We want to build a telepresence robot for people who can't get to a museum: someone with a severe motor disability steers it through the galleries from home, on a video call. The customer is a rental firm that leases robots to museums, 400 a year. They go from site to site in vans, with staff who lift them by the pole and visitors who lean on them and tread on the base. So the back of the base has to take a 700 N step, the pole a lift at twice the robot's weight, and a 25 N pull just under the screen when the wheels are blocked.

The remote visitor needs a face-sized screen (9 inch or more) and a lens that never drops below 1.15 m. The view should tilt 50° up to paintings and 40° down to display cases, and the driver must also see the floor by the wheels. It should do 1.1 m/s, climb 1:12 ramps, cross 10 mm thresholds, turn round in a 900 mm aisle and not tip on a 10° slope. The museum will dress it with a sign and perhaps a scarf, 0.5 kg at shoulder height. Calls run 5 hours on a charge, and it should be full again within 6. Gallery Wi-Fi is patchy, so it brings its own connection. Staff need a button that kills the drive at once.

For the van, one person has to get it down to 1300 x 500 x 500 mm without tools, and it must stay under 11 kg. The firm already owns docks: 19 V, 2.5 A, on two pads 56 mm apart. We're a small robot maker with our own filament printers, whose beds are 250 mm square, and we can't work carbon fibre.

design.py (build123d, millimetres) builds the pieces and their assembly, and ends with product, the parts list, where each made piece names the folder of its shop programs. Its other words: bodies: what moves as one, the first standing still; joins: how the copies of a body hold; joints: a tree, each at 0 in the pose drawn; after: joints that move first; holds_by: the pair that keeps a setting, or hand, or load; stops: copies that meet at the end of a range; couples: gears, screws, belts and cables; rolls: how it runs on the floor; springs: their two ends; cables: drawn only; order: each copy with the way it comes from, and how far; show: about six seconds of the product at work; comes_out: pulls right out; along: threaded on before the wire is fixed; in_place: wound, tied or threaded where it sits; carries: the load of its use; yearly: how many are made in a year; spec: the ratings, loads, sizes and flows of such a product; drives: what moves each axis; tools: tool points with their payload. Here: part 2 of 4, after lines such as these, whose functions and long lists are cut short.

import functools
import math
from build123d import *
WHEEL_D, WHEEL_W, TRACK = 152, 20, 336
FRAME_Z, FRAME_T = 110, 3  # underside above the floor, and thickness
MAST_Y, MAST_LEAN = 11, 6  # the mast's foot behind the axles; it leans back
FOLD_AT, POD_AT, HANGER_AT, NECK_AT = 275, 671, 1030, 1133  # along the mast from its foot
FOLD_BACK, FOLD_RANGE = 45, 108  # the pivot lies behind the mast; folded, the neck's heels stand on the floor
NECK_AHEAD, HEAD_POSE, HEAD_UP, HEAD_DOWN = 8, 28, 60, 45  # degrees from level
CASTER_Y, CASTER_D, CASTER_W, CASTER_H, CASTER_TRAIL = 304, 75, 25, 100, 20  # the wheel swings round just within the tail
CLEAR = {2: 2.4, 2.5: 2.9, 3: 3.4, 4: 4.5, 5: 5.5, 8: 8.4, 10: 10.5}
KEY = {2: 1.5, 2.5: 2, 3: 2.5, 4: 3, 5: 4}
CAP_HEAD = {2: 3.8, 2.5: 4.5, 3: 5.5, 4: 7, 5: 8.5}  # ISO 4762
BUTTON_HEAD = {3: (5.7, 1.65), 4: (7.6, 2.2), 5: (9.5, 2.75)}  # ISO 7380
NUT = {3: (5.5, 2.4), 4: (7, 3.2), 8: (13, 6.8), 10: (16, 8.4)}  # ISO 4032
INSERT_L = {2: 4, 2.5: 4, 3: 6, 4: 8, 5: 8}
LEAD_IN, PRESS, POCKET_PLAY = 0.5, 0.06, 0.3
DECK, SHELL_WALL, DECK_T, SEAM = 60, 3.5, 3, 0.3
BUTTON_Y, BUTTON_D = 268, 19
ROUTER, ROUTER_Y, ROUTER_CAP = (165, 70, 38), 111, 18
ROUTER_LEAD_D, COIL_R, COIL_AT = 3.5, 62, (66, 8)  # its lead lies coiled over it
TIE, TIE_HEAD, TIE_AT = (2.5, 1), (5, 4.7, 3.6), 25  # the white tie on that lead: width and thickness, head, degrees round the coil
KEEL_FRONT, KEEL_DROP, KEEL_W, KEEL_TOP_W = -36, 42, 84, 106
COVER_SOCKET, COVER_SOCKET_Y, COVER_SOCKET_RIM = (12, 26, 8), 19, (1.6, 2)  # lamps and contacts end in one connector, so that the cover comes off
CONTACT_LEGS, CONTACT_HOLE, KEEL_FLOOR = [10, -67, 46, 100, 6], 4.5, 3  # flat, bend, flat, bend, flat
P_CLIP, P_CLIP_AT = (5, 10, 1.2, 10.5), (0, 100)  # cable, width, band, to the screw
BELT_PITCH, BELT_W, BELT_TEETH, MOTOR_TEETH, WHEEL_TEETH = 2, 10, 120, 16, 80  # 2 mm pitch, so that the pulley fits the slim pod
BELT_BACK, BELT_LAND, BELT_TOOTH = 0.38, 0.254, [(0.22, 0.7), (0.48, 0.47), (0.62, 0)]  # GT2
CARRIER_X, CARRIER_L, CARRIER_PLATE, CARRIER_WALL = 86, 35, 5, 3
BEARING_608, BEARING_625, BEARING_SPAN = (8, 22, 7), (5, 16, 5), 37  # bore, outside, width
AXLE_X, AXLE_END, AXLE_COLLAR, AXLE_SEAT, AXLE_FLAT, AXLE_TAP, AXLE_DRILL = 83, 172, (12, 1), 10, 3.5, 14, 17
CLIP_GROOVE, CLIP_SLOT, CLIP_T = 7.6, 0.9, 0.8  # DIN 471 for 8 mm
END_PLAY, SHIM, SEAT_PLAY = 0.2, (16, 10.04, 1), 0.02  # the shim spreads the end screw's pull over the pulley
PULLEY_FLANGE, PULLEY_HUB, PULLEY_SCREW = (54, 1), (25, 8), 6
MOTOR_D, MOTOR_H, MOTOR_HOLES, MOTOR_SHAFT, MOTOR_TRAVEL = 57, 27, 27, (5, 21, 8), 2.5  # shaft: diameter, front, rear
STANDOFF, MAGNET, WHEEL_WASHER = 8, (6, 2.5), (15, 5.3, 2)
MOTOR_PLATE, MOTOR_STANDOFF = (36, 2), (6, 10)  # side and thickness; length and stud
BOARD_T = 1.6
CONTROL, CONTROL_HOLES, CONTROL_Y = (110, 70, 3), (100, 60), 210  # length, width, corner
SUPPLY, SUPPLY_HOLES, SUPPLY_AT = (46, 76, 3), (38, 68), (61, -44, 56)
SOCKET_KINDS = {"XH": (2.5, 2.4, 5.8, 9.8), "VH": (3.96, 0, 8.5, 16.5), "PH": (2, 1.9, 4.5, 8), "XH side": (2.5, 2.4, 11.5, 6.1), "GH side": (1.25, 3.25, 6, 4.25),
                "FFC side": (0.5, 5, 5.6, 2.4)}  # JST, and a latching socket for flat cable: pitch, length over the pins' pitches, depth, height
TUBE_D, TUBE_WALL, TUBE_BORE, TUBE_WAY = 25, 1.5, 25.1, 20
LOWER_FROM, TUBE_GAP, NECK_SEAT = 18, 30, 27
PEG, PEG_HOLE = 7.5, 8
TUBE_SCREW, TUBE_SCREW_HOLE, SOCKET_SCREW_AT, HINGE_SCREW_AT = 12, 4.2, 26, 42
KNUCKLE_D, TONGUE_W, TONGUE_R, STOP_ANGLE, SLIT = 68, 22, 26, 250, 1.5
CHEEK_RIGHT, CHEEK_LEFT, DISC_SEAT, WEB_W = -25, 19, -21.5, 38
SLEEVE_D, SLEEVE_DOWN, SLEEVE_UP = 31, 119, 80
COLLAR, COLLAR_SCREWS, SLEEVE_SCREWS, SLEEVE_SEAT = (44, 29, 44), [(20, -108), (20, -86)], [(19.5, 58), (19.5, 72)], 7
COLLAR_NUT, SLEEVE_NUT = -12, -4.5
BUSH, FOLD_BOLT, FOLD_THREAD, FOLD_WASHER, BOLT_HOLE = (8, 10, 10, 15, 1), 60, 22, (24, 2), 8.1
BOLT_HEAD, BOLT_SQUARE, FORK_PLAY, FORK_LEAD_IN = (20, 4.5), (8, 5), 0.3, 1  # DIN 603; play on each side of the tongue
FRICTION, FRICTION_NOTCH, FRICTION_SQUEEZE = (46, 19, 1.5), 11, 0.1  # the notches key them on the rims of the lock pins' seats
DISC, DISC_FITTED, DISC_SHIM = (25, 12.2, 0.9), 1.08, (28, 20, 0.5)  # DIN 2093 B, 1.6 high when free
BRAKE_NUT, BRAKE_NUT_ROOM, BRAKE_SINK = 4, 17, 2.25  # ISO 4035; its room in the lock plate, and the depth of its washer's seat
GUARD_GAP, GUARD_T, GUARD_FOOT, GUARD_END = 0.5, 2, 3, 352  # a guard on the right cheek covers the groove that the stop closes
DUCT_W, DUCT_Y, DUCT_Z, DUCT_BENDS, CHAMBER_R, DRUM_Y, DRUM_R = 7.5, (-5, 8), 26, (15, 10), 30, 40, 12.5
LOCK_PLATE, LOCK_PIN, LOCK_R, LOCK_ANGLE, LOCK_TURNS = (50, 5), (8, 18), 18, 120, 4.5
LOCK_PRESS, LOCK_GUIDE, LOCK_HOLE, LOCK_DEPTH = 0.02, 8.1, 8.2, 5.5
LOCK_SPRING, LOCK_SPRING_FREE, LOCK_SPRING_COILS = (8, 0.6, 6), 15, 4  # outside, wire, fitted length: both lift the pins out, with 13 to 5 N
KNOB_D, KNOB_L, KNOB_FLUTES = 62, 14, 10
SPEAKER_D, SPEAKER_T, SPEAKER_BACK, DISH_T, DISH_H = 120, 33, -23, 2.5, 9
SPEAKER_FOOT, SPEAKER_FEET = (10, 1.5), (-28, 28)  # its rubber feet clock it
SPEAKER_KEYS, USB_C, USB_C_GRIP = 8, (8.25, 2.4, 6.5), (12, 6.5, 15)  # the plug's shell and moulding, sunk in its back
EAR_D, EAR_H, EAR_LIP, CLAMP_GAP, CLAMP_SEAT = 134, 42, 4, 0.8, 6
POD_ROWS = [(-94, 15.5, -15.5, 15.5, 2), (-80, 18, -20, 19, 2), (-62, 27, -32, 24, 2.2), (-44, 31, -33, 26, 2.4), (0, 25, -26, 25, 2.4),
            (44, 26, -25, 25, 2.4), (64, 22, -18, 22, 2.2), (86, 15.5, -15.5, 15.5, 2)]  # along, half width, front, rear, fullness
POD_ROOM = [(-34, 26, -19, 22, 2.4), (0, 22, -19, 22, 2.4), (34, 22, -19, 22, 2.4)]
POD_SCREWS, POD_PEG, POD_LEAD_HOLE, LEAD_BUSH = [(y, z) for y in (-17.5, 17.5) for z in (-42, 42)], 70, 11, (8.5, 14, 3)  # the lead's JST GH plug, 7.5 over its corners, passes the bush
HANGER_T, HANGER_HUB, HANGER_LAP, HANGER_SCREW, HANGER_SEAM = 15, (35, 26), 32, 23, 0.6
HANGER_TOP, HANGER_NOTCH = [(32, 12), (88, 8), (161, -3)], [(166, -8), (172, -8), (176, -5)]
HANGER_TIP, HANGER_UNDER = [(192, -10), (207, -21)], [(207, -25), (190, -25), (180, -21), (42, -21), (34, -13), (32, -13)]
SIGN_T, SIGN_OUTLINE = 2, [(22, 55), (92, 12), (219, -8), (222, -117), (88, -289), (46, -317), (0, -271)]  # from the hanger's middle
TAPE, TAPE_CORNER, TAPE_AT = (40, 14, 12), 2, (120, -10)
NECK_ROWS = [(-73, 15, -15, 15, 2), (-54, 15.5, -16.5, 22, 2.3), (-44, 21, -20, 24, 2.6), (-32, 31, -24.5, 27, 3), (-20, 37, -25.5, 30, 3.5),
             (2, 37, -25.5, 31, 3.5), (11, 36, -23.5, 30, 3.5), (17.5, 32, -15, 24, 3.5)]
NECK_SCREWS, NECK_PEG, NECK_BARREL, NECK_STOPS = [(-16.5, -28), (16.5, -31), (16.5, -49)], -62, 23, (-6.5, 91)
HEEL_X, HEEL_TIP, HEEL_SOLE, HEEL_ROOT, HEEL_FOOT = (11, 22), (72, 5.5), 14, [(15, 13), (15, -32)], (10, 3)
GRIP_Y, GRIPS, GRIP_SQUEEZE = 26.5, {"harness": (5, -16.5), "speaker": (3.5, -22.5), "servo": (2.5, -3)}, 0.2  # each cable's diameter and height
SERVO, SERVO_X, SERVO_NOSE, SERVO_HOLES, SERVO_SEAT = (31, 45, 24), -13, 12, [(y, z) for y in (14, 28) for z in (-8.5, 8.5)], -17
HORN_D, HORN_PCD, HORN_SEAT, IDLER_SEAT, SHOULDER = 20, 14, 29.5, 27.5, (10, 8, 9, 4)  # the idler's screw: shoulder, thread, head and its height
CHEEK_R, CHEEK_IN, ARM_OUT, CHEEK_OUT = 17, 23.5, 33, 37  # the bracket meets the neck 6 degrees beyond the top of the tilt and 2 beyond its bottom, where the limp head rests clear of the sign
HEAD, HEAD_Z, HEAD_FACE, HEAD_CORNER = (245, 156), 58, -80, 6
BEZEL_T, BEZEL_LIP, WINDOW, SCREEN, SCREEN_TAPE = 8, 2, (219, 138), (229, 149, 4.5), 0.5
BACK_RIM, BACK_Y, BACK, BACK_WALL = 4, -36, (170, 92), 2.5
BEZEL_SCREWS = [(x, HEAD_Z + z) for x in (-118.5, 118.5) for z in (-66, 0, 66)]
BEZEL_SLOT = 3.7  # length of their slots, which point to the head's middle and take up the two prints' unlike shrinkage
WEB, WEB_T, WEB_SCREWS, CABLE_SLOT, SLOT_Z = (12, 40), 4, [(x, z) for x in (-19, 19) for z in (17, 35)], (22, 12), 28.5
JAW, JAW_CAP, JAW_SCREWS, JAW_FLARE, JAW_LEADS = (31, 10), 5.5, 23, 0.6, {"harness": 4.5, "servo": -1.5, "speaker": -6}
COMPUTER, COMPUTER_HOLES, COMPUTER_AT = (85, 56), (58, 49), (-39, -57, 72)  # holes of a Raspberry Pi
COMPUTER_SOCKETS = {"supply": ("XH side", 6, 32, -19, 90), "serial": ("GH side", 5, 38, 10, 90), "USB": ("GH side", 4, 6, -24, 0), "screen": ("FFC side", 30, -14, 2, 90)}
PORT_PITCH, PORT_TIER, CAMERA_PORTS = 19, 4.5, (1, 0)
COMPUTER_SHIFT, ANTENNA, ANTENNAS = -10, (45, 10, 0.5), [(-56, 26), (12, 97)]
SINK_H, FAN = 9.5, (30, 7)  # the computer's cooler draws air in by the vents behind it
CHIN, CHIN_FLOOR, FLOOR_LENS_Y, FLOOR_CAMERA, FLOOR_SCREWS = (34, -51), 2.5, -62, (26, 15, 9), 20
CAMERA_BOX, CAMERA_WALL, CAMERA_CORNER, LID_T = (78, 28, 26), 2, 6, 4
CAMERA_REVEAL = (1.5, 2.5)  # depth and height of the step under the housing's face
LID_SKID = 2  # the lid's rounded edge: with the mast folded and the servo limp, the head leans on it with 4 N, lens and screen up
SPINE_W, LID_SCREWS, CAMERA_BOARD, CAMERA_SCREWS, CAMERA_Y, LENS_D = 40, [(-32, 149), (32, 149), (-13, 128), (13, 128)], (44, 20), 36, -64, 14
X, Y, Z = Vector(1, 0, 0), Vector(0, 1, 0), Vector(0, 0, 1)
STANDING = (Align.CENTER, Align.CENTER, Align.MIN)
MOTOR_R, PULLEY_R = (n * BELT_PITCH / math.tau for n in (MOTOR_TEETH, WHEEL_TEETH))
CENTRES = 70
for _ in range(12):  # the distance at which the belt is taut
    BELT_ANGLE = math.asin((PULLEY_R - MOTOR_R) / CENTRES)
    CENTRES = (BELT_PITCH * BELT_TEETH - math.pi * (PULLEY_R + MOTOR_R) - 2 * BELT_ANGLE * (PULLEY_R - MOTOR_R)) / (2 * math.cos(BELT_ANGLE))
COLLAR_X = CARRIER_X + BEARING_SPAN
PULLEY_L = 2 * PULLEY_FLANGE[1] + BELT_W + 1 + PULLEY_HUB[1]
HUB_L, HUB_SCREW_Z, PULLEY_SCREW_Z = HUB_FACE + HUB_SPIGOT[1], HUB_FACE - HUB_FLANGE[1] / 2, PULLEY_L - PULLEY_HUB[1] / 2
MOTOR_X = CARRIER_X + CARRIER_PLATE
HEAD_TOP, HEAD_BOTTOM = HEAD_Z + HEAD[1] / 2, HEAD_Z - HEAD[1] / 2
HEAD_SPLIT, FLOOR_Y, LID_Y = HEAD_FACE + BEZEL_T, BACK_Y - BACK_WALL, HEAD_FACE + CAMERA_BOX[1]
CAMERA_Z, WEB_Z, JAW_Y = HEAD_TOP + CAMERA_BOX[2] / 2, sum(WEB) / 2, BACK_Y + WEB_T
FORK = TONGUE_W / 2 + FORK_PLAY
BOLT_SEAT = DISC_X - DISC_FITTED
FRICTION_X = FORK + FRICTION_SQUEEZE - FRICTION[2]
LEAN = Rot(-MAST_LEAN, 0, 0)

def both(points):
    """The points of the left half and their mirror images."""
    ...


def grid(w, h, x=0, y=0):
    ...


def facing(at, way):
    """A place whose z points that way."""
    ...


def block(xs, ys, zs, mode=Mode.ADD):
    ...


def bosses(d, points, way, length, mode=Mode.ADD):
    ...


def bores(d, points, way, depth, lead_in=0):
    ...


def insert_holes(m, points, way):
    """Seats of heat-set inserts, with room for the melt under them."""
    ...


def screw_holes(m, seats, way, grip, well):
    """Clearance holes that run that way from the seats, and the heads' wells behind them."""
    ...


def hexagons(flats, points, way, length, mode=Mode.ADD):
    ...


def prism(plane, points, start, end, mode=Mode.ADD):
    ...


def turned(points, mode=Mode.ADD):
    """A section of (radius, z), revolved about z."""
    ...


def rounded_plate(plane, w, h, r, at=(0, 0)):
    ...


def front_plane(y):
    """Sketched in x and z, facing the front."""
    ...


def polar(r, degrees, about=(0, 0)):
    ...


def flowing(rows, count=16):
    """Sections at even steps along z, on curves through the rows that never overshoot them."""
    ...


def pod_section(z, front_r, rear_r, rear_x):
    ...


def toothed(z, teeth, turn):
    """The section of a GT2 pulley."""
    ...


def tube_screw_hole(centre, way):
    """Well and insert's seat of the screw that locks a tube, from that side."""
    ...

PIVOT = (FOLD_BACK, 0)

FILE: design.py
def knuckle(start, end, r=KNUCKLE_D / 2, mode=Mode.ADD):
    """A slice of the ball round the fold's pivot."""
    low, high = math.sqrt(r * r - start * start), math.sqrt(r * r - end * end)
    with BuildSketch() as section:
        with BuildLine():
            Polyline((start, FOLD_BACK + low), (start, FOLD_BACK), (end, FOLD_BACK), (end, FOLD_BACK + high))
            ThreePointArc((end, FOLD_BACK + high), (0, FOLD_BACK + r), (start, FOLD_BACK + low))
        make_face()
    revolve(section.sketch, Axis((0, FOLD_BACK, 0), X), mode=mode)


def about_pivot(section, degrees):
    """Cuts away a section of (x, radius), symmetric in x, from the front round the fold's pivot; positive degrees lead downward."""
    with BuildSketch() as cut:
        Polygon(*[(x, FOLD_BACK - r) for x, r in section + [(-x, r) for x, r in reversed(section)]], align=None)
    revolve(cut.sketch, Axis((0, FOLD_BACK, 0), X * math.copysign(1, degrees)), abs(degrees), mode=Mode.SUBTRACT)


def harness_duct():
    """From one tube round a drum at the pivot to the other; the chamber takes up the slack of the folded mast."""
    (front, rear), mouth = DUCT_Y, TUBE_GAP + DUCT_BENDS[1]
    with BuildSketch(Plane.YZ) as duct:
        Polygon((front, mouth), (front, DRUM_R), (FOLD_BACK, DRUM_R), (FOLD_BACK, DUCT_Z), (rear, DUCT_Z), (rear, mouth), align=None)
        for corner, r in zip(((front, DRUM_R), (rear, DUCT_Z)), DUCT_BENDS):
            fillet(duct.vertices().sort_by_distance(corner)[0], r)
        mirror(about=Plane.XZ)
        with Locations(PIVOT):
            Circle(CHAMBER_R)
        SlotCenterToCenter(2 * DRUM_Y, 2 * DRUM_R, mode=Mode.SUBTRACT)
    extrude(duct.sketch, DUCT_W / 2, both=True, mode=Mode.SUBTRACT)


def lock_places(turn=0, about=PIVOT):
    """The lock's two pins; a quarter turn on, its springs."""
    return [polar(LOCK_R, LOCK_ANGLE + turn + a, about) for a in (0, 180)]


LOCK_SEATS = lock_places() + lock_places(FOLD_RANGE)


def friction_ring(plane, play=0):
    """A friction washer's outline, notched round the four seats of the lock pins; with play, its recess."""
    with BuildSketch(plane) as ring:
        Circle(FRICTION[0] / 2 + play)
        Circle(FRICTION[1] / 2 - play, mode=Mode.SUBTRACT)
        for turn in (0, FOLD_RANGE):
            with PolarLocations(LOCK_R + FRICTION_NOTCH / 2, 2, LOCK_ANGLE + turn):
                SlotCenterToCenter(FRICTION_NOTCH, FRICTION_NOTCH - 2 * play, mode=Mode.SUBTRACT)
    return ring.sketch


def make_lower_hinge():
    collar_top, rim = COLLAR[2] - SLEEVE_DOWN, math.sqrt((KNUCKLE_D / 2) ** 2 - FORK**2)
    square, square_l = BOLT_SQUARE[0] + 0.5, BOLT_SQUARE[1] + POCKET_PLAY
    inner = KNUCKLE_D / 2 + GUARD_GAP
    with BuildPart() as guard:
        knuckle(-FORK - GUARD_FOOT, FORK - GUARD_GAP, inner + GUARD_T)
        knuckle(-FORK, FORK + 1, inner, Mode.SUBTRACT)
        prism(Plane.YZ, [PIVOT, *[polar(KNUCKLE_D, a, PIVOT) for a in (STOP_ANGLE - 10, 300, GUARD_END)]], -WEB_W, WEB_W, Mode.INTERSECT)
    with BuildPart() as hinge:
        prism(Plane.YZ, [(0, collar_top - 5), (23, collar_top - 5), (FOLD_BACK - 5, -28), PIVOT, (0, 0)], -WEB_W / 2, WEB_W / 2)
        extrude(rounded_plate(Plane.XY.offset(-SLEEVE_DOWN), *COLLAR[:2], 5, (0, COLLAR[1] / 2)), COLLAR[2])
        for side in (1, -1):  # web and collar run into the sleeve at 45 degrees
            prism(Plane.XY, [(side * TUBE_D / 2, -1), (side * FOLD_BACK, -1), (side * FOLD_BACK, FOLD_BACK - TUBE_D / 2 - 1)], -SLEEVE_DOWN, 0, Mode.SUBTRACT)
        knuckle(CHEEK_RIGHT, CHEEK_LEFT)
        prism(Plane.YZ, [PIVOT, *[polar(KNUCKLE_D * 0.6, a, PIVOT) for a in range(STOP_ANGLE, 540, 29)], (0, 0)], -FORK, FORK, Mode.SUBTRACT)  # leaves the stop for the folded mast
        about_pivot([(FORK, rim - FORK_LEAD_IN), (FORK + 2 * FORK_LEAD_IN, rim + FORK_LEAD_IN)], -270)
        bores(2 * TONGUE_R + 1, [(-FORK, *PIVOT)], X, 2 * FORK)
        add(guard.part)
        bosses(SLEEVE_D, [(0, 0, 0)], -Z, SLEEVE_DOWN)
        bores(TUBE_BORE, [(0, 0, -SLEEVE_DOWN)], Z, SLEEVE_DOWN - TUBE_GAP, LEAD_IN)
        harness_duct()
        block((-SLIT / 2, SLIT / 2), (0, FOLD_BACK), (-SLEEVE_DOWN, collar_top + 20), Mode.SUBTRACT)
        bores(CLEAR[4], [(COLLAR[0] / 2, y, z) for y, z in COLLAR_SCREWS], -X, COLLAR[0])
        hexagons(NUT[4][0] + POCKET_PLAY, [(COLLAR_NUT, y, z) for y, z in COLLAR_SCREWS], -X, COLLAR[0] / 2, Mode.SUBTRACT)
        tube_screw_hole((0, 0, -HINGE_SCREW_AT), Y)
        bores(BOLT_HOLE, [(CHEEK_RIGHT, *PIVOT)], X, KNUCKLE_D)
        bores(DISC_SHIM[0] + POCKET_PLAY, [(CHEEK_RIGHT, *PIVOT)], X, DISC_SEAT - CHEEK_RIGHT, LEAD_IN)
        bores(FOLD_WASHER[0] + POCKET_PLAY, [(CHEEK_LEFT, *PIVOT)], -X, BRAKE_SINK)
        block((BOLT_SEAT, BOLT_SEAT + square_l), (FOLD_BACK - square / 2, FOLD_BACK + square / 2), (-square / 2, square / 2), Mode.SUBTRACT)
        bores(LOCK_GUIDE, [(CHEEK_LEFT, y, z) for y, z in lock_places()], -X, CHEEK_LEFT - FORK, LEAD_IN)
        bores(LOCK_SPRING[0] + 0.6, [(CHEEK_LEFT, y, z) for y, z in lock_places(90)], -X, LOCK_SPRING[2], LEAD_IN)
    return hinge.part


def make_upper_hinge():
    half = TONGUE_W / 2
    with BuildPart() as hinge:
        knuckle(-half, half)
        nose = [(half - FORK_LEAD_IN, TONGUE_R), (half + FORK_LEAD_IN, TONGUE_R - 2 * FORK_LEAD_IN), (half + FORK_LEAD_IN, KNUCKLE_D)]
        about_pivot(nose, STOP_ANGLE + FOLD_RANGE - 180)  # cut back where it passes the lower half; the step is the stop
        prism(Plane.YZ, [(6, 0), PIVOT, (FOLD_BACK - 8, 28), (25, SLEEVE_UP), (6, SLEEVE_UP)], -half, half)
        turned([(0, 0), (SLEEVE_D / 2, 0), (SLEEVE_D / 2, SLEEVE_UP - 1), (SLEEVE_D / 2 - 1, SLEEVE_UP), (0, SLEEVE_UP)])
        bores(TUBE_BORE, [(0, 0, SLEEVE_UP)], -Z, SLEEVE_UP - TUBE_GAP, LEAD_IN)
        harness_duct()
        block((-SLIT / 2, SLIT / 2), (0, FOLD_BACK), (SLEEVE_SCREWS[0][1] - 10, SLEEVE_UP), Mode.SUBTRACT)
        screw_holes(3, [(SLEEVE_SEAT, y, z) for y, z in SLEEVE_SCREWS], -X, TONGUE_W, half)
        hexagons(NUT[3][0] + POCKET_PLAY, [(SLEEVE_NUT, y, z) for y, z in SLEEVE_SCREWS], -X, half, Mode.SUBTRACT)
        tube_screw_hole((0, 0, HINGE_SCREW_AT), Y)
        for way in (X, -X):
            face = Vector(0, *PIVOT) - way * half
            bores(BUSH[3] + 0.4, [face], way, BUSH[4])
            bores(BUSH[1] - PRESS, [face + way * BUSH[4]], way, half, 0.3)
            extrude(friction_ring(Plane(face, Y, X), POCKET_PLAY / 2), half - FRICTION_X, dir=way, mode=Mode.SUBTRACT)
        bores(LOCK_HOLE, [(half, y, z) for y, z in LOCK_SEATS], -X, LOCK_DEPTH, 0.3)
    return hinge.part


def make_lock_plate():
    with BuildPart() as plate:
        Cylinder(LOCK_PLATE[0] / 2, LOCK_PLATE[1], align=STANDING)
        bores(BRAKE_NUT_ROOM, [(0, 0, 0)], Z, LOCK_PLATE[1])
        bores(LOCK_PIN[0] - LOCK_PRESS, [(x, y, 0) for x, y in lock_places(about=(0, 0))], Z, LOCK_PLATE[1], 0.3)
    return plate.part


def make_lock_spring():
    outside, wire, fitted = LOCK_SPRING
    with BuildPart() as spring:
        Cylinder(outside / 2, fitted, align=STANDING)
        bores(outside - 2 * wire, [(0, 0, 0)], Z, fitted)
    return spring.part


def make_friction_washer():
    with BuildPart() as washer:
        extrude(friction_ring(Plane.XY), FRICTION[2])
    return washer.part


def make_lock_knob():
    with BuildPart() as knob:
        Cylinder(KNOB_D / 2, KNOB_L, align=STANDING)
        fillet(knob.edges().sort_by(Axis.Z)[-1], 11)
        with PolarLocations(KNOB_D / 2 + 5, KNOB_FLUTES):
            Cylinder(6.5, KNOB_L, align=STANDING, mode=Mode.SUBTRACT)
        hexagons(NUT[8][0] + POCKET_PLAY, [(0, 0, 0)], Z, NUT[8][1], Mode.SUBTRACT)
        bores(CLEAR[8] + 0.6, [(0, 0, 0)], Z, KNOB_L)  # right through, so that the longest bolt cannot bottom before the lock pins are home
    return knob.part


def speaker_body(grow=0):
    """The speakerphone's outside, its back on z = 0."""
    r = SPEAKER_D / 2 + grow
    with BuildPart() as body:
        with BuildSketch(Plane.XZ):
            with BuildLine():
                Polyline((r - 14, SPEAKER_T + grow), (0, SPEAKER_T + grow), (0, -grow), (r - 14, -grow))
                ThreePointArc((r - 14, -grow), (r, SPEAKER_T / 2), (r - 14, SPEAKER_T + grow))
            make_face()
        revolve(axis=Axis.Z)
    return body.part


SPEAKER = front_plane(SPEAKER_BACK).location


@functools.cache
def pod_skin():
    with BuildPart() as dish:
        add(speaker_body(DISH_T))
        Cylinder(SPEAKER_D / 2, 2 * DISH_H, mode=Mode.INTERSECT)
    with BuildPart() as ears:
        lip = SPEAKER_D / 2 - EAR_LIP
        turned([(0, 1), (EAR_D / 2 - 12, 1), (EAR_D / 2, 13), (EAR_D / 2, 23), (EAR_D / 2 - 7, 29), (lip, 29), (lip, 20), (0, 20)])
        Box(2 * EAR_D, EAR_H, 99, mode=Mode.INTERSECT)
    with BuildPart() as pod:
        loft(flowing(POD_ROWS))
        add(Plane.XZ.offset(-SPEAKER_BACK) * ears.part)
        add(SPEAKER * dish.part)
        add(SPEAKER * speaker_body(0.1), mode=Mode.SUBTRACT)
        bores(SPEAKER_FOOT[0] + 0.3, [(0, SPEAKER_BACK, z) for z in SPEAKER_FEET], Y, SPEAKER_FOOT[1] + 0.3)
        loft(flowing(POD_ROOM, 5), mode=Mode.SUBTRACT)
        bores(TUBE_BORE, [(0, 0, -100)], Z, 200)
        bores(POD_LEAD_HOLE + 3, [(0, 0, 0)], -Y, -SPEAKER_BACK + 1)
    return pod.part


def clamp_half(skin, side, screws, peg):
    """One half of a housing that its screws draw onto the tube; the right one has the inserts and a peg that clocks it."""
    add(skin)
    split(bisect_by=Plane((side * CLAMP_GAP / 2, 0, 0), z_dir=X * side))
    if side > 0:
        screw_holes(3, [(CLAMP_SEAT, y, z) for y, z in screws], -X, CLAMP_SEAT, 45)
    else:
        insert_holes(3, [(-CLAMP_GAP / 2, y, z) for y, z in screws], -X)
        bosses(PEG, [(-TUBE_D / 2 - 0.5, 0, peg)], X, TUBE_WALL + 1)


def make_left_speaker_cradle():
    with BuildPart() as half:
        clamp_half(pod_skin(), 1, POD_SCREWS, POD_PEG)
    return half.part


def make_right_speaker_cradle():
    with BuildPart() as half:
        clamp_half(pod_skin(), -1, POD_SCREWS, POD_PEG)
    return half.part


def make_hanger_arm():
    # two of these, one turned half round, clamp each other onto the tube
    half = HANGER_HUB[1] / 2
    with BuildPart() as arm:
        with BuildSketch(Plane.XZ):
            with BuildLine():
                Spline(*HANGER_TOP)
                Polyline(HANGER_TOP[-1], *HANGER_NOTCH)
                ThreePointArc(HANGER_NOTCH[-1], *HANGER_TIP)
                Polyline(HANGER_TIP[-1], *HANGER_UNDER, HANGER_TOP[0])
            make_face()
        extrude(amount=HANGER_T / 2, both=True)
        Cylinder(HANGER_HUB[0] / 2, HANGER_HUB[1])
        block((0.5 - HANGER_LAP, HANGER_LAP + 1), (-HANGER_T / 2, 0), (-half, HANGER_TOP[0][1] - 0.5))
        block((-99, HANGER_LAP), (-CLAMP_GAP / 2, 99), (-99, 99), Mode.SUBTRACT)
        Cylinder(TUBE_BORE / 2, 99, mode=Mode.SUBTRACT)
        bosses(PEG, [(0, -TUBE_D / 2 - 0.5, 0)], Y, TUBE_WALL + 1)
        screw_holes(3, [(-HANGER_SCREW, -CLAMP_SEAT + 2, 0)], Y, CLAMP_SEAT, HANGER_T)
        insert_holes(3, [(HANGER_SCREW, -CLAMP_GAP / 2, 0)], -Y)
        block((HANGER_LAP, HANGER_LAP + HANGER_SEAM), (-HANGER_T / 2, HANGER_SEAM - HANGER_T / 2), (-99, 99), Mode.SUBTRACT)  # seam between hub and arm
    return arm.part


def make_sign():
    with BuildPart() as sign:
        prism(Plane.XY, SIGN_OUTLINE + [(-x, y) for x, y in reversed(SIGN_OUTLINE[:-1])], 0, SIGN_T)
    return sign.part


def make_sign_tape():
    with BuildPart() as tape:
        extrude(rounded_plate(Plane.XY, *TAPE[:2], TAPE_CORNER), TAPE[2])
    return tape.part


# ---------------------------------------------------------------- neck
TILT = (-NECK_AHEAD, 0)
HEEL_SLANT = MAST_LEAN + FOLD_RANGE - 90  # the soles lie level when the mast is folded


def servo_outline(grow=0):
    """The servo's case along x, about the tilt axis."""
    plane = Plane.YZ.offset(SERVO_X - grow)
    return extrude(rounded_plate(plane, SERVO[1] + 2 * grow, SERVO[2] + 2 * grow, 3 + grow, (SERVO[1] / 2 - SERVO_NOSE, 0)), SERVO[0] + 2 * grow, mode=Mode.PRIVATE)


@functools.cache
def neck_skin():
    low, high = NECK_STOPS
    r = CHEEK_R + 0.5
    under, behind = polar(r, 270 - low, TILT), polar(r, 90 - high, TILT)
    with BuildPart() as neck:
        loft(flowing(NECK_ROWS, 20))
        for side in (1, -1):  # room for the bracket's cheeks; its two ends are the hard stops
            with BuildSketch(Plane.YZ.offset(side * NECK_BARREL)):
                Polygon(under, polar(60, 180 - low, under), (-70, 70), polar(60, 180 - high, behind), behind, align=None)
                with Locations(TILT):
                    Circle(r)
            extrude(amount=20, dir=X * side, mode=Mode.SUBTRACT)
        with BuildSketch(Plane.YZ) as heel:
            Polygon(*[polar(HEEL_SOLE / 2, HEEL_SLANT + a, HEEL_TIP) for a in (-90, 90)], *HEEL_ROOT, align=None)
            fillet(heel.vertices().sort_by(Axis.X)[-2:], 2)
        for x in (HEEL_X[0], -HEEL_X[1]):
            extrude(Pos(x, 0, 0) * heel.sketch, HEEL_X[1] - HEEL_X[0], dir=X)
        add(Pos(POCKET_PLAY, *TILT) * servo_outline(POCKET_PLAY), mode=Mode.SUBTRACT)
        bores(TUBE_BORE, [(0, 0, NECK_ROWS[0][0])], Z, -NECK_ROWS[0][0] - NECK_SEAT, LEAD_IN)
        bores(TUBE_WAY, [(0, 0, -NECK_SEAT)], Z, NECK_SEAT - SERVO[2] / 2)
        block((-10, 10), (0, GRIP_Y), (1 - NECK_SEAT, 3), Mode.SUBTRACT)
        for d, z in GRIPS.values():  # the halves grip the cables where they leave to the rear
            bores(d - GRIP_SQUEEZE, [(0, GRIP_Y, z)], Y, 10)
    return neck.part


def make_left_neck():
    with BuildPart() as half:
        clamp_half(neck_skin(), 1, NECK_SCREWS, NECK_PEG)
        bores(HORN_D + 1.5, [(0, *TILT)], X, NECK_BARREL)
    return half.part


def make_right_neck():
    with BuildPart() as half:
        clamp_half(neck_skin(), -1, NECK_SCREWS, NECK_PEG)
        bores(5, [(-NECK_BARREL, *TILT)], X, NECK_BARREL, 0.3)  # seat of the idler's M4 insert
        screw_holes(2.5, [(SERVO_SEAT, TILT[0] + y, z) for y, z in SERVO_HOLES], X, 6, 25)
    return half.part


HORN_HOLES = [polar(HORN_PCD / 2, a) for a in (0, 90, 180, 270)]


JAW_POINTS = both([(JAW_SCREWS / 2, JAW_Y + JAW[1] / 2)])


def lead_grooves():
    """Where jaw and clamp, screwed face to face, squeeze the leads; flared toward the loops."""
    for name, x in JAW_LEADS.items():
        bores(GRIPS[name][0] - GRIP_SQUEEZE, [(x, JAW_Y + JAW[1], WEB_Z)], -Y, JAW[1], JAW_FLARE)


def make_cable_clamp():
    with BuildPart() as clamp:
        block((-JAW[0] / 2, JAW[0] / 2), (JAW_Y + SEAM, JAW_Y + JAW[1]), (WEB_Z, WEB_Z + JAW_CAP))
        lead_grooves()
        bores(CLEAR[2.5], [(x, y, WEB_Z) for x, y in JAW_POINTS], Z, JAW_CAP)
    return clamp.part


def make_head_bracket():
    with BuildPart() as bracket:
        with BuildSketch(Plane.YZ):
            Circle(CHEEK_R)
            with Locations((BACK_Y + WEB_T / 2, WEB_Z)):
                Rectangle(WEB_T, WEB[1] - WEB[0])
            make_hull()
        extrude(amount=ARM_OUT, both=True)
        for way in (X, -X):
            bosses(2 * CHEEK_R - 1, [way * ARM_OUT], way, CHEEK_OUT - ARM_OUT)
        chamfer([e for e in bracket.edges() if abs(e.center().X) > CHEEK_OUT - 0.1], 1.5)
        block((-CHEEK_IN, CHEEK_IN), (BACK_Y + WEB_T, 99), (-99, 99), Mode.SUBTRACT)
        screw_holes(2.5, [(HORN_SEAT, y, z) for y, z in HORN_HOLES], -X, 8, 10)
        bores(BEARING_625[1] - PRESS, [(-CHEEK_OUT, 0, 0)], X, CHEEK_OUT - IDLER_SEAT, LEAD_IN)
        bores(BEARING_625[1] - 3, [(-CHEEK_OUT, 0, 0)], X, CHEEK_OUT)
        bores(CLEAR[3], [(x, BACK_Y, z) for x, z in WEB_SCREWS], Y, WEB_T)
        block((-JAW[0] / 2, JAW[0] / 2), (JAW_Y, JAW_Y + JAW[1]), (WEB[0] + 2, WEB_Z))
        lead_grooves()
        insert_holes(2.5, [(x, y, WEB_Z) for x, y in JAW_POINTS], -Z)
        extrude(rounded_plate(front_plane(JAW_Y), *CABLE_SLOT, 4, (0, SLOT_Z)), WEB_T, mode=Mode.SUBTRACT)
    return bracket.part


# ---------------------------------------------------------------- head
def head_plate(y, size, r=HEAD_CORNER):
    return rounded_plate(front_plane(y), *size[:2], r, (0, HEAD_Z))


def make_bezel():
    with BuildPart() as bezel:
        extrude(head_plate(HEAD_SPLIT, HEAD), BEZEL_T)
        chamfer(bezel.faces().sort_by(Axis.Y)[0].edges(), 1)
        extrude(head_plate(HEAD_SPLIT, WINDOW, 1), BEZEL_T, mode=Mode.SUBTRACT)
        extrude(head_plate(HEAD_SPLIT, (SCREEN[0] + 0.6, SCREEN[1] + 0.6), 0.5), BEZEL_T - BEZEL_LIP, mode=Mode.SUBTRACT)
        insert_holes(2.5, [(x, HEAD_SPLIT, z) for x, z in BEZEL_SCREWS], -Y)
    return bezel.part


def make_screen_tape():
    with BuildPart() as tape:
        extrude(rounded_plate(Plane.XY, *SCREEN[:2], 1), SCREEN_TAPE)
        extrude(rounded_plate(Plane.XY, WINDOW[0] + 1, WINDOW[1] + 1, 1), SCREEN_TAPE, mode=Mode.SUBTRACT)
    return tape.part


COMPUTER_POSTS = grid(*COMPUTER_HOLES, COMPUTER_AT[0] + COMPUTER_SHIFT, COMPUTER_AT[2])
SUPPLY_POSTS = grid(*SUPPLY_HOLES, SUPPLY_AT[0], SUPPLY_AT[2])

def make_back_shell():
    rim = HEAD_SPLIT + BACK_RIM
    inside = (SCREEN[0] - 1, SCREEN[1] - 3)
    with BuildPart() as shell:
        loft([head_plate(HEAD_SPLIT, HEAD), head_plate(rim, HEAD), head_plate(BACK_Y, BACK)], ruled=True)
        block((-SPINE_W / 2, SPINE_W / 2), (rim, LID_Y), (HEAD_Z, HEAD_TOP))  # carries the camera housing
        block((-CHIN[0] / 2, CHIN[0] / 2), (rim, CHIN[1]), (HEAD_BOTTOM, HEAD_Z))  # holds the floor camera
        loft([head_plate(HEAD_SPLIT, inside, 4), head_plate(rim + 1, inside, 4), head_plate(FLOOR_Y, (BACK[0] - 1, BACK[1] - 2), 4)], ruled=True, mode=Mode.SUBTRACT)
        block((-FLOOR_CAMERA[0] / 2 - 0.3, FLOOR_CAMERA[0] / 2 + 0.3), (HEAD_SPLIT, FLOOR_LENS_Y + FLOOR_CAMERA[1] / 2 + 0.3), (HEAD_BOTTOM + CHIN_FLOOR, HEAD_Z), Mode.SUBTRACT)
        bores(LENS_D - 1, [(0, FLOOR_LENS_Y, HEAD_BOTTOM)], Z, CHIN_FLOOR, LEAD_IN)
        bores(CLEAR[2], [(x, FLOOR_LENS_Y, HEAD_BOTTOM) for x in (FLOOR_SCREWS / 2, -FLOOR_SCREWS / 2)], Z, CHIN_FLOOR)
        block((-6, 6), (HEAD_SPLIT, LID_Y - 3), (HEAD_Z, HEAD_TOP), Mode.SUBTRACT)  # way of the camera's lead
        for points, top, m in ((COMPUTER_POSTS, COMPUTER_AT[1], 2.5), (SUPPLY_POSTS, SUPPLY_AT[1], 2.5)):
            bosses(6.5, [(x, top, z) for x, z in points], Y, FLOOR_Y - top + 1)
            insert_holes(m, [(x, top, z) for x, z in points], Y)
        bosses(8.5, [(x, FLOOR_Y + 1, z) for x, z in WEB_SCREWS], -Y, 7.5)
        insert_holes(3, [(x, BACK_Y, z) for x, z in WEB_SCREWS], -Y)
        insert_holes(2.5, [(x, LID_Y, z) for x, z in LID_SCREWS[2:]], -Y)
        screw_holes(2.5, [(x, rim, z) for x, z in BEZEL_SCREWS], -Y, BACK_RIM, 20)
        with BuildSketch(front_plane(rim)):
            for x, z in BEZEL_SCREWS:
                with Locations((x, z)):
                    SlotOverall(BEZEL_SLOT, CLEAR[2.5], rotation=math.degrees(math.atan2(z - HEAD_Z, x)))
        extrude(amount=BACK_RIM, mode=Mode.SUBTRACT)
        with BuildSketch(front_plane(BACK_Y)):
            with Locations((0, SLOT_Z)):
                RectangleRounded(*CABLE_SLOT, 4)
            with Locations((COMPUTER_AT[0] + COMPUTER_SHIFT, COMPUTER_AT[2]), (SUPPLY_AT[0] - 12, COMPUTER_AT[2])):
                with GridLocations(6, 1, 8, 1):
                    SlotOverall(32, 2.5, rotation=90)  # vents
        extrude(amount=BACK_WALL, mode=Mode.SUBTRACT)
    return shell.part


def make_camera_housing():
    w, deep, h = CAMERA_BOX
    with BuildPart() as housing:
        extrude(rounded_plate(front_plane(LID_Y), w, h, CAMERA_CORNER, (0, CAMERA_Z)), deep)
        chamfer(housing.faces().sort_by(Axis.Y)[0].edges(), 1.5)
        extrude(rounded_plate(front_plane(LID_Y), w - 2 * CAMERA_WALL, h - 2 * CAMERA_WALL, CAMERA_CORNER - CAMERA_WALL, (0, CAMERA_Z)), deep - CAMERA_WALL - 1, mode=Mode.SUBTRACT)
        for m, top, points in ((2.5, LID_Y, LID_SCREWS[:2]), (2, CAMERA_Y, both([(CAMERA_SCREWS / 2, CAMERA_Z)]))):
            bosses(2 * m + 3, [(x, top, z) for x, z in points], -Y, top - HEAD_FACE - 1)
            insert_holes(m, [(x, top, z) for x, z in points], -Y)
        bores(LENS_D + 0.6, [(0, HEAD_FACE, CAMERA_Z)], Y, CAMERA_WALL + 1, 1.5)
        block((-6, 6), (CAMERA_Y, LID_Y), (HEAD_TOP, CAMERA_Z), Mode.SUBTRACT)
        block((-w, w), (HEAD_FACE, HEAD_FACE + CAMERA_REVEAL[0]), (HEAD_TOP, HEAD_TOP + CAMERA_REVEAL[1]), Mode.SUBTRACT)
    return housing.part


def make_camera_lid():
    with BuildPart() as lid:
        with BuildSketch(front_plane(LID_Y + LID_T)):
            with Locations((0, CAMERA_Z)):
                RectangleRounded(CAMERA_BOX[0], CAMERA_BOX[2], CAMERA_CORNER)
            with Locations((0, HEAD_TOP)):
                RectangleRounded(SPINE_W, 28, 4)
        extrude(amount=LID_T)
        fillet(lid.faces().sort_by(Axis.Y)[-1].edges(), LID_SKID)
        bores(CLEAR[2.5], [(x, LID_Y, z) for x, z in LID_SCREWS], Y, LID_T)
    return lid.part


# ---------------------------------------------------------------- standard parts
def make_screw(standard, m, length):
    with BuildPart() as screw:
        shank = [(0, -length), (0.4 * m, -length), (m / 2, 0.1 * m - length), (m / 2, 0)]
        d, h = BUTTON_HEAD[m] if standard == "ISO7380" else (CAP_HEAD[m], m)
        crown = [(d / 2, 0.15 * h), (0.42 * d, 0.6 * h), (0.27 * d, h)] if standard == "ISO7380" else [(d / 2, 0.9 * h), (0.45 * d, h)]
        turned([*shank, (d / 2, 0), *crown, (0, h)])
        hexagons(KEY[m] * (0.8 if standard == "ISO7380" else 1), [(0, 0, h)], -Z, h / 2, Mode.SUBTRACT)
    return screw.part


def make_ring(outside, bore, length):
    """Washers and bearing rings."""
    with BuildPart() as ring:
        Cylinder(outside / 2, length, align=STANDING)
        bores(bore, [(0, 0, 0)], Z, length)
    return ring.part


def make_insert(m):
    with BuildPart() as insert:
        bosses(m + 1, [(0, 0, 0)], -Z, INSERT_L[m])
        bores(m, [(0, 0, 0)], -Z, INSERT_L[m])
    return insert.part


def make_nut(m, nylon=0):
    with BuildPart() as nut:
        hexagons(NUT[m][0], [(0, 0, 0)], Z, NUT[m][1])
        if nylon:
            Cylinder(NUT[m][0] / 2 - 0.5, NUT[m][1] + nylon, align=STANDING)
        bores(m, [(0, 0, 0)], Z, 2 * m)
    return nut.part


def make_fold_bolt():
    head, high = BOLT_HEAD
    dome = (head**2 / 4 + high**2) / (2 * high)
    with BuildPart() as bolt:
        with Locations((0, 0, high - dome)):
            Sphere(dome)
        split(bisect_by=Plane.XY)
        turned([(0, 0), (4, 0), (4, 0.6 - FOLD_BOLT), (3.4, -FOLD_BOLT), (0, -FOLD_BOLT)])
        Box(BOLT_SQUARE[0], *BOLT_SQUARE, align=(Align.CENTER, Align.CENTER, Align.MAX))
    return bolt.part


def make_lock_pin():
    with BuildPart() as pin:
        bosses(LOCK_PIN[0], [(0, 0, 0)], Z, LOCK_PIN[1])
        chamfer(pin.edges().filter_by(GeomType.CIRCLE), 0.8)
    return pin.part


def make_set_screw(length):
    with BuildPart() as screw:
        turned([(0, 0), (2, 0), (2, 0.48 - length), (1.52, -length), (0, -length)])
        hexagons(2, [(0, 0, 0)], -Z, 3, Mode.SUBTRACT)
    return screw.part


def make_idler_screw():
    (long, below, head, high), r = SHOULDER, BEARING_625[0] / 2
    with BuildPart() as screw:
        turned([(0, -below), (1.6, -below), (2, 0.4 - below), (2, -2), (1.5, -2), (1.5, 0), (r, 0), (r, long), (head / 2, long), (head / 2, long + high - 0.4),
                (head / 2 - 0.4, long + high), (0, long + high)])
        hexagons(2.5, [(0, 0, long + high)], -Z, 2, Mode.SUBTRACT)
    return screw.part


def make_thin_nut():
    with BuildPart() as nut:
        hexagons(NUT[8][0], [(0, 0, 0)], Z, BRAKE_NUT)
        bores(8, [(0, 0, 0)], Z, BRAKE_NUT)
    return nut.part


def make_disc_spring():
    """As fitted."""
    outside, bore, thick = DISC
    with BuildPart() as disc:
        turned([(outside / 2, 0), (outside / 2, thick), (bore / 2, DISC_FITTED), (bore / 2, DISC_FITTED - thick)])
    return disc.part


def make_foot():
    d, high = HEEL_FOOT
    with BuildPart() as foot:
        turned([(0, 0), (0, -high), (0.42 * d, -high), (d / 2, 0)])
    return foot.part


def make_cable_tie():
    wide, thick = TIE
    with BuildPart() as tie:
        Cylinder(ROUTER_LEAD_D / 2 + thick, wide)
        with Locations((0, (ROUTER_LEAD_D + TIE_HEAD[2]) / 2, 0)):
            Box(TIE_HEAD[0], TIE_HEAD[2], TIE_HEAD[1])
        Cylinder(ROUTER_LEAD_D / 2, 2 * wide, mode=Mode.SUBTRACT)
    return tie.part


def make_magnet():
    with BuildPart() as magnet:
        Cylinder(MAGNET[0] / 2, MAGNET[1], align=STANDING)
    return magnet.part


def make_bush():
    bore, outside, length, flange, thick = BUSH
    with BuildPart() as bush:
        turned([(bore / 2 + 0.03, thick), (flange / 2, thick), (flange / 2, 0), (outside / 2, 0), (outside / 2, thick - length), (bore / 2 + 0.03, thick - length)])
    return bush.part


def make_circlip():
    inner = CLIP_GROOVE / 2
    with BuildPart() as clip:
        with BuildSketch():
            with Locations((0, 0.3)):
                Circle(inner + 1.2)
            with Locations((0, -inner - 0.8)):
                RectangleRounded(6.6, 4, 1)
            Circle(inner, mode=Mode.SUBTRACT)
            Rectangle(1.8, 10, align=(Align.CENTER, Align.MAX), mode=Mode.SUBTRACT)
            with Locations((2.1, -5.4), (-2.1, -5.4)):
                Circle(0.6, mode=Mode.SUBTRACT)
        extrude(amount=CLIP_T)
    return clip.part


def make_standoff(length, stud):
    with BuildPart() as standoff:
        hexagons(5.5, [(0, 0, 0)], Z, length)
        bosses(3, [(0, 0, 0)], -Z, stud)
        bores(3, [(0, 0, length)], -Z, length - 1.5)
    return standoff.part


def make_grommet(hole, bore, flange, lip):
    with BuildPart() as grommet:
        with Locations((0, 0, lip / 2), (0, 0, -FRAME_T - lip / 2)):
            Cylinder(flange / 2, lip)
        fillet(grommet.edges(), 0.4 * lip)
        bosses(hole, [(0, 0, 0)], -Z, FRAME_T)
        bores(bore, [(0, 0, lip)], -Z, FRAME_T + 2 * lip)
        fillet([e for e in grommet.edges().filter_by(GeomType.CIRCLE) if abs(e.radius - bore / 2) < 0.01], 0.2 * lip)
    return grommet.part


def make_p_clip():
    d, wide, band, to_screw = P_CLIP
    with BuildPart() as clip:
        with BuildSketch():
            with Locations((to_screw, 0)):
                Circle(wide / 2)
            Rectangle(to_screw, wide, align=(Align.MIN, Align.CENTER))
            with Locations((to_screw, 0)):
                Circle(2.2, mode=Mode.SUBTRACT)
        extrude(amount=2 * band)
        bosses(d + 2 * band, [(0, -wide / 2, d / 2 + band)], Y, wide)
        bores(d, [(0, -wide / 2, d / 2 + band)], Y, wide)
    return clip.part


def make_ring_terminal():
    with BuildPart() as terminal:
        Cylinder(3, 0.8, align=STANDING)
        block((-1.5, 1.5), (0, 6), (0, 0.8))
        bosses(3.4, [(0, 5, 1.7)], Y, 6)
        bores(3.2, [(0, 0, 0)], Z, 0.8)
    return terminal.part


def make_socket(kind, ways):
    """A keyed socket with its plug in it, about the middle of its pins."""
    pitch, more, deep, high = SOCKET_KINDS[kind]
    half = (pitch * ways + more) / 2
    with BuildPart() as socket:
        if "side" in kind:
            block((-half, half), (2.3 - deep, 2.3), (0, high))
            block((0.8 - half, half - 0.8), (-0.5 - deep, 0), (1, high - 1))
        else:
            block((-half, half), (-0.59 * deep, 0.41 * deep), (0, 0.7 * high))
            block((0.8 - half, half - 0.8), (-0.4 * deep, 0.3 * deep), (0, high))
    return socket.part


# ---------------------------------------------------------------- bought units
def make_motor_base():
    with BuildPart() as base:
        with BuildSketch():
            Circle(24.5)
            with PolarLocations(24.5, 4):
                Circle(8, mode=Mode.SUBTRACT)
        extrude(amount=4)
        Cylinder(10, MOTOR_H - 3, align=STANDING)  # bearing tube that carries the stator
        bores(3, [(x, y, 0) for x, y in grid(MOTOR_HOLES, MOTOR_HOLES)], Z, 4)
        bores(MOTOR_SHAFT[0] + 0.2, [(0, 0, 0)], Z, MOTOR_H)
    return base.part


def make_motor_windings():
    with BuildPart() as stator:
        turned([(10, 4.4), (24, 4.4), (24, 9), (25, 9), (25, 19), (24, 19), (24, 24), (10, 24)])
        with PolarLocations(21, 12, 15):
            Box(15, 2, 3 * MOTOR_H, mode=Mode.SUBTRACT)  # between the twelve coils
    return stator.part


def make_motor_bell():
    d, front, rear = MOTOR_SHAFT
    with BuildPart() as bell:
        turned([(0, -rear), (d / 2, -rear), (d / 2, MOTOR_H - 2.5), (25.25, MOTOR_H - 2.5), (25.25, 4.5), (MOTOR_D / 2, 4.5), (MOTOR_D / 2, MOTOR_H - 1),
                (MOTOR_D / 2 - 1, MOTOR_H), (d / 2, MOTOR_H), (d / 2, MOTOR_H + front - 0.4), (d / 2 - 0.4, MOTOR_H + front), (0, MOTOR_H + front)])
        bores(11, [(*polar(17, a), MOTOR_H) for a in range(0, 360, 60)], -Z, 2.5)
    return bell.part


def make_motor_pulley():
    with BuildPart() as pulley:
        Cylinder(6.5, 7, align=STANDING)
        extrude(toothed(7, MOTOR_TEETH, 0), BELT_W + 1)
        bosses(13, [(0, 0, BELT_W + 8)], Z, 1)
        bores(MOTOR_SHAFT[0], [(0, 0, 0)], Z, BELT_W + 9)
        for way in (X, Y):
            bores(3.06, [(0, 0, 3)], way, 7)
    return pulley.part


def make_set_screws():
    with BuildPart() as screws:
        for way in (X, Y):
            bosses(3, [Z * 3 + way * (MOTOR_SHAFT[0] / 2)], way, 3)
            hexagons(1.5, [Z * 3 + way * (MOTOR_SHAFT[0] / 2 + 3)], -way, 1.5, Mode.SUBTRACT)
    return screws.part


PULLEY_SCREWS = [(X, AXLE_FLAT), (Y, (AXLE_SEAT - SEAT_PLAY) / 2)]  # the way of each, and where its tip bears


def make_wheel_pulley():
    (flange, thick), (hub, long) = PULLEY_FLANGE, PULLEY_HUB
    with BuildPart() as pulley:
        bosses(flange, [(0, 0, 0), (0, 0, PULLEY_L - long - thick)], Z, thick)
        extrude(toothed(thick, WHEEL_TEETH, 180), BELT_W + 1)
        bosses(hub, [(0, 0, PULLEY_L)], -Z, long)
        bores(AXLE_SEAT, [(0, 0, 0)], Z, PULLEY_L)
        for way, _ in PULLEY_SCREWS:
            bores(4, [(0, 0, PULLEY_SCREW_Z)], way, hub)
    return pulley.part


def make_wheel_pulley_screws():
    with BuildPart() as screws:
        for way, tip in PULLEY_SCREWS:
            bosses(4, [Z * PULLEY_SCREW_Z + way * tip], way, PULLEY_SCREW)
            hexagons(2, [Z * PULLEY_SCREW_Z + way * (tip + PULLEY_SCREW)], -way, 2.5, Mode.SUBTRACT)
    return screws.part


def on_belt(s, out):
    """The point s along the loop from the front of the wheel's pulley, and out from the pitch line."""
    flip, s = (-1, BELT_PITCH * BELT_TEETH - s) if s > BELT_PITCH * BELT_TEETH / 2 else (1, s)
    wrap, run, slant = PULLEY_R * (math.pi / 2 + BELT_ANGLE), CENTRES * math.cos(BELT_ANGLE), math.degrees(BELT_ANGLE)
    if s < wrap:
        x, y = polar(PULLEY_R + out, 180 - math.degrees(s / PULLEY_R))
    elif s < wrap + run:
        x, y = polar(s - wrap, -slant, polar(PULLEY_R + out, 90 - slant))
    else:
        x, y = polar(MOTOR_R + out, 90 - slant - math.degrees((s - wrap - run) / MOTOR_R), (CENTRES, 0))
    return x, flip * y


def make_belt():
    tooth = [(-u, depth) for u, depth in reversed(BELT_TOOTH)] + BELT_TOOTH
    with BuildPart() as belt:
        extrude(pod_section(0, PULLEY_R + BELT_BACK, MOTOR_R + BELT_BACK, CENTRES), BELT_W)
        prism(Plane.XY, [on_belt((k * BELT_PITCH + u) % (BELT_PITCH * BELT_TEETH), -BELT_LAND - depth) for k in range(BELT_TEETH) for u, depth in tooth], 0, BELT_W, Mode.SUBTRACT)
    return belt.part


def make_caster_head():
    with BuildPart() as head:
        turned([(0, 25), (4, 25), (5, 24), (5, 0), (20, 0), (22, -2), (22, -5), (6, -5), (6, -7.9), (8.5, -7.9), (8.5, -9.9), (0, -9.9)])
    return head.part


CASTER_AXLE = Vector(0, CASTER_TRAIL, CASTER_D / 2 - CASTER_H)


def make_caster_fork():
    half = CASTER_W / 2 + 2
    with BuildPart() as fork:
        with BuildSketch(Plane.YZ):
            with Locations((0, -6.45)):
                Rectangle(31, 2.5)
            with Locations((CASTER_AXLE.Y, CASTER_AXLE.Z)):
                Circle(10.5)
            make_hull()
        extrude(amount=half + 2.5, both=True)
        block((-half, half), (-99, 99), (-CASTER_H, -7.7), Mode.SUBTRACT)
        bosses(44, [(0, 0, -5.2)], -Z, 2.5)
        bores(12.2, [(0, 0, 0)], -Z, 8)
        bosses(8, [CASTER_AXLE - X * half], X, 2 * half)
        for way in (X, -X):
            bosses(13.5, [CASTER_AXLE + way * (half + 2.5)], way, 3)
    return fork.part


def make_caster_wheel():
    r, half = CASTER_D / 2, CASTER_W / 2
    side = [(4.1, half + 1.8), (9, half + 1.8), (9, 6), (28, 6), (28, half), (r, half)]
    with BuildPart() as wheel:
        turned(side + [(u, -v) for u, v in reversed(side)])
        fillet([e for e in wheel.edges().filter_by(GeomType.CIRCLE) if e.radius > r - 0.1], 5)
    return wheel.part


def make_slab(w, deep, h, r):
    """Battery, router, lamps and antennas."""
    with BuildPart() as slab:
        extrude(rounded_plate(Plane.XY, w, deep, r), h)
        if h > 10:
            fillet(slab.faces().sort_by(Axis.Z)[-1].edges(), r / 2)
    return slab.part


PLUG_AT, PLUG_L = Vector(ROUTER[0] / 2, -8, ROUTER[2] / 2), 28
CAMERA_PLUGS = [Vector(COMPUTER[0] / 2 + 2, port * PORT_PITCH, -PORT_TIER) for port in CAMERA_PORTS]


def usb_port(at):
    """USB-A, open toward +x."""
    block((at.X - 12, at.X), (at.Y - 6, at.Y + 6), (at.Z - 2.22, at.Z + 2.22), Mode.SUBTRACT)


def make_router():
    with BuildPart() as router:
        add(make_slab(*ROUTER, 10))
        for x in (ROUTER[0] / 2 - ROUTER_CAP, ROUTER_CAP - ROUTER[0] / 2):  # seams of its end caps
            with BuildSketch(Plane.YZ.offset(x)):
                Rectangle(2 * ROUTER[1], 3 * ROUTER[2])
                RectangleRounded(ROUTER[1] - 2, 2 * ROUTER[2] - 2, 4, mode=Mode.SUBTRACT)
            extrude(amount=0.75, both=True, mode=Mode.SUBTRACT)
        usb_port(PLUG_AT)
    return router.part


def make_usb_plug():
    with BuildPart() as plug:
        block((-12, 0), (-6, 6), (-2.25, 2.25))
        extrude(rounded_plate(Plane.YZ, 16, 8, 2), PLUG_L - 6)
        bosses(6, [(PLUG_L, 0, 0)], -X, 6)
    return plug.part


def usb_c(grip_play, shell_play, mode):
    """A USB-C plug along z, from the end of its moulding."""
    for (w, h, long), z, play in ((USB_C_GRIP, 0, grip_play), (USB_C, USB_C_GRIP[2], shell_play)):
        extrude(rounded_plate(Plane.XY.offset(z), w + play, h + play, 1), long, mode=mode)


def make_speaker_plug():
    with BuildPart() as plug:
        usb_c(0, 0, Mode.ADD)
    return plug.part


def make_cover_socket():
    """JST SM, with its plug in it."""
    w, long, high = COVER_SOCKET
    with BuildPart() as socket:
        Box(w, long, high - 1.5, align=STANDING)
        block((-2.5, 2.5), (-4, long / 2 - 3), (0, high))  # its latch
    return socket.part


def make_button_body():
    with BuildPart() as body:
        turned([(0, -3.1), (7.35, -3.1), (7.35, 1.5), (8.45, 1.5), (8.45, 2), (10.2, 2), (11, 1.2), (11, 0), (BUTTON_D / 2, 0), (BUTTON_D / 2, -16), (8.5, -16), (8.5, -30), (0, -30)])
        with Locations(*[(*polar(4.75, a), -33.5) for a in range(0, 360, 90)]):
            Box(0.5, 2.8, 7)
    return body.part


def make_button():
    with BuildPart() as button:
        bosses(14.5, [(0, 0, -0.5)], Z, 2.8)
    return button.part


def make_button_nut():
    with BuildPart() as nut:
        hexagons(22, [(0, 0, -DECK_T)], -Z, 3)
        bores(BUTTON_D + 0.08, [(0, 0, 0)], -Z, 9)
    return nut.part


def make_speakerphone():
    with BuildPart() as speaker:
        add(speaker_body())
        bosses(SPEAKER_FOOT[0], [(0, y, 0) for y in SPEAKER_FEET], -Z, SPEAKER_FOOT[1])
        turned([(39, SPEAKER_T), (40.5, SPEAKER_T), (40.5, SPEAKER_T - 1), (39, SPEAKER_T - 1)], Mode.SUBTRACT)  # between grille and ring of keys
        with Locations((0, 0, SPEAKER_T - 1)):
            with PolarLocations(45, SPEAKER_KEYS, 180 / SPEAKER_KEYS):
                Box(10, 1.2, 2, align=STANDING, mode=Mode.SUBTRACT)  # between the keys
        usb_c(1, -PRESS, Mode.SUBTRACT)
        bores(2.5, [(*polar(7 * k, 60 * n / k), SPEAKER_T) for k in range(1, 6) for n in range(6 * k)], -Z, 1)
    return speaker.part


def make_servo_case():
    with BuildPart() as case:
        add(servo_outline())
        bores(2.5, [(SERVO_X, y, z) for y, z in SERVO_HOLES], X, 6)
        bores(6.2, [(SERVO_X + SERVO[0], 0, 0)], -X, 4)
    return case.part


def make_servo_horn():
    face = SERVO_X + SERVO[0]
    with BuildPart() as horn:
        bosses(6, [(face - 3.9, 0, 0)], X, 5)
        bosses(HORN_D, [(face + 0.3, 0, 0)], X, CHEEK_IN - face - 0.3)
        bores(2.5, [(CHEEK_IN, y, z) for y, z in HORN_HOLES], -X, 6)
    return horn.part


def make_screen():
    with BuildPart() as screen:
        Box(*SCREEN, align=STANDING)
        block((20, 75), (-10, 30), (-4, 0))  # its controller
    return screen.part


def make_computer():
    """Parts on its underside face the vents."""
    with BuildPart() as computer:
        extrude(rounded_plate(Plane.XY, *COMPUTER, 3), BOARD_T)
        bores(2.7, [(x, y, 0) for x, y in grid(*COMPUTER_HOLES, COMPUTER_SHIFT)], Z, BOARD_T)
        for y in (-PORT_PITCH, 0, PORT_PITCH):
            block((COMPUTER[0] / 2 - 15, COMPUTER[0] / 2 + 2), (y - 7.5, y + 7.5), (-14, 0))  # the network port and two stacks of USB ports
        for port in CAMERA_PLUGS:
            usb_port(port)
        for kind, ways, x, y, turn in COMPUTER_SOCKETS.values():
            add(Pos(x, y, BOARD_T) * Rot(0, 0, turn) * make_socket(kind, ways))
        block((-22, -4), (-9, 9), (-1.5, 0))  # processor
    return computer.part


def make_heat_sink():
    with BuildPart() as sink:
        block((-34, 14), (-18, 18), (-3.5, -1.5))
        with Locations((COMPUTER_SHIFT, 0, -SINK_H)):
            with GridLocations(2.6, 1, 19, 1):
                Box(1, 36, SINK_H - 3, align=STANDING)
    return sink.part


def make_fan_frame():
    side, deep = FAN
    with BuildPart() as frame:
        extrude(rounded_plate(Plane.XY, side, side, 2.5), deep)
        bores(side - 2, [(0, 0, 0)], Z, deep)
        Cylinder(7, 1.5, align=STANDING)
        with PolarLocations(10, 3):
            Box(9, 2, 1.5, align=STANDING)
        bosses(2, [(0, 0, 0)], Z, deep - 2)
    return frame.part


def make_fan_rotor():
    side, deep = FAN
    with BuildPart() as rotor:
        bosses(14, [(0, 0, 2)], Z, deep - 2.5)
        with Locations(*[Rot(0, 0, 360 * n / 7) * Pos(side / 3 - 0.5, 0, deep / 2 + 0.75) * Rot(40, 0, 0) for n in range(7)]):
            Box(7, 5.5, 0.7)
        bores(2.1, [(0, 0, 2)], Z, deep - 3.9)
    return rotor.part


def make_main_camera():
    with BuildPart() as camera:
        block((-CAMERA_BOARD[0] / 2, CAMERA_BOARD[0] / 2), (-CAMERA_BOARD[1] / 2, CAMERA_BOARD[1] / 2), (-1.2, 0))
        block((-8, 8), (-8, 8), (0, 5))
        block((-4, 4), (-9, -3), (-5, -1.2))  # its socket
        turned([(0, 5), (LENS_D / 2, 5), (LENS_D / 2, 15.5), (5, 15.5), (4, 14.5), (0, 15)])  # M12 lens
        bores(2.2, [(x, 0, 0) for x in (CAMERA_SCREWS / 2, -CAMERA_SCREWS / 2)], -Z, 1.2)
    return camera.part


def make_floor_camera():
    with BuildPart() as camera:
        Box(*FLOOR_CAMERA, align=STANDING)
        turned([(0, 0), (6, 0), (6, -2), (3, -3.2), (0, -3.5)])  # M12 fisheye
        bores(2, [(x, 0, 0) for x in (FLOOR_SCREWS / 2, -FLOOR_SCREWS / 2)], Z, 5)
    return camera.part


# ---------------------------------------------------------------- places
def places(frame, points, way):
    """Places at points of a frame, with z that way."""
    return [frame * facing(p, way) for p in points]


def level(points, z):
    return [(x, y, z) for x, y in points]


def across(x, points):
    return [(x, y, z) for y, z in points]


def upright(points, y):
    return [(x, y, z) for x, z in points]


def plugged(boards, kind, ways):
    """Places of the sockets of one kind, board by board."""
    return [board * Pos(x, y, BOARD_T) * Rot(0, 0, turn) for board, sockets in boards for k, n, x, y, turn in sockets.values() if (k, n) == (kind, ways)]


BASE = Pos(0, 0, FRAME_Z)
FOOT = BASE * Pos(0, MAST_Y, FRAME_T)
MAST = FOOT * LEAN
FOLD, POD, HANGER, NECK = (MAST * Pos(0, 0, s) for s in (FOLD_AT, POD_AT, HANGER_AT, NECK_AT))
SERVO_AT = NECK * Pos(0, *TILT)
HEAD_AT = Pos(SERVO_AT.position) * Rot(-HEAD_POSE, 0, 0)
CASTER = Pos(0, CASTER_Y, CASTER_H)
DRIVES = [Plane((0, 0, WHEEL_D / 2), Y, way).location for way in (X, -X)]
MOTORS = [drive * Pos(CENTRES, 0, MOTOR_X) for drive in DRIVES]
LOCK = FOLD * Plane((CHEEK_LEFT, *PIVOT), Y, X).location
COVER_SOCKET_AT = BASE * Pos(0, COVER_SOCKET_Y, KEEL_FLOOR - KEEL_DROP)
ARMS = [HANGER, HANGER * Rot(0, 0, 180)]
BEARING_SEATS = [drive * Pos(0, 0, x) for drive in DRIVES for x in (CARRIER_X, COLLAR_X - BEARING_608[2])]
CONTROL_AT = BASE * Pos(0, CONTROL_Y, FRAME_T + STANDOFF)
PLATES = [motor * Pos(0, 0, -CARRIER_PLATE) for motor in MOTORS]
DRIVERS_AT = [plate * Pos(0, 0, -MOTOR_PLATE[1] - MOTOR_STANDOFF[0]) * turn for plate, turn in zip(PLATES, (Rot(0, 180, 0), Rot(180, 0, 0)))]
HEAD_BOARD_AT = HEAD_AT * front_plane(SUPPLY_AT[1]).location * Pos(SUPPLY_AT[0], SUPPLY_AT[2])
COMPUTER_PLACE = HEAD_AT * front_plane(COMPUTER_AT[1]).location * Pos(COMPUTER_AT[0], COMPUTER_AT[2])
FAN_AT = COMPUTER_PLACE * facing((COMPUTER_SHIFT, 0, -SINK_H), -Z)
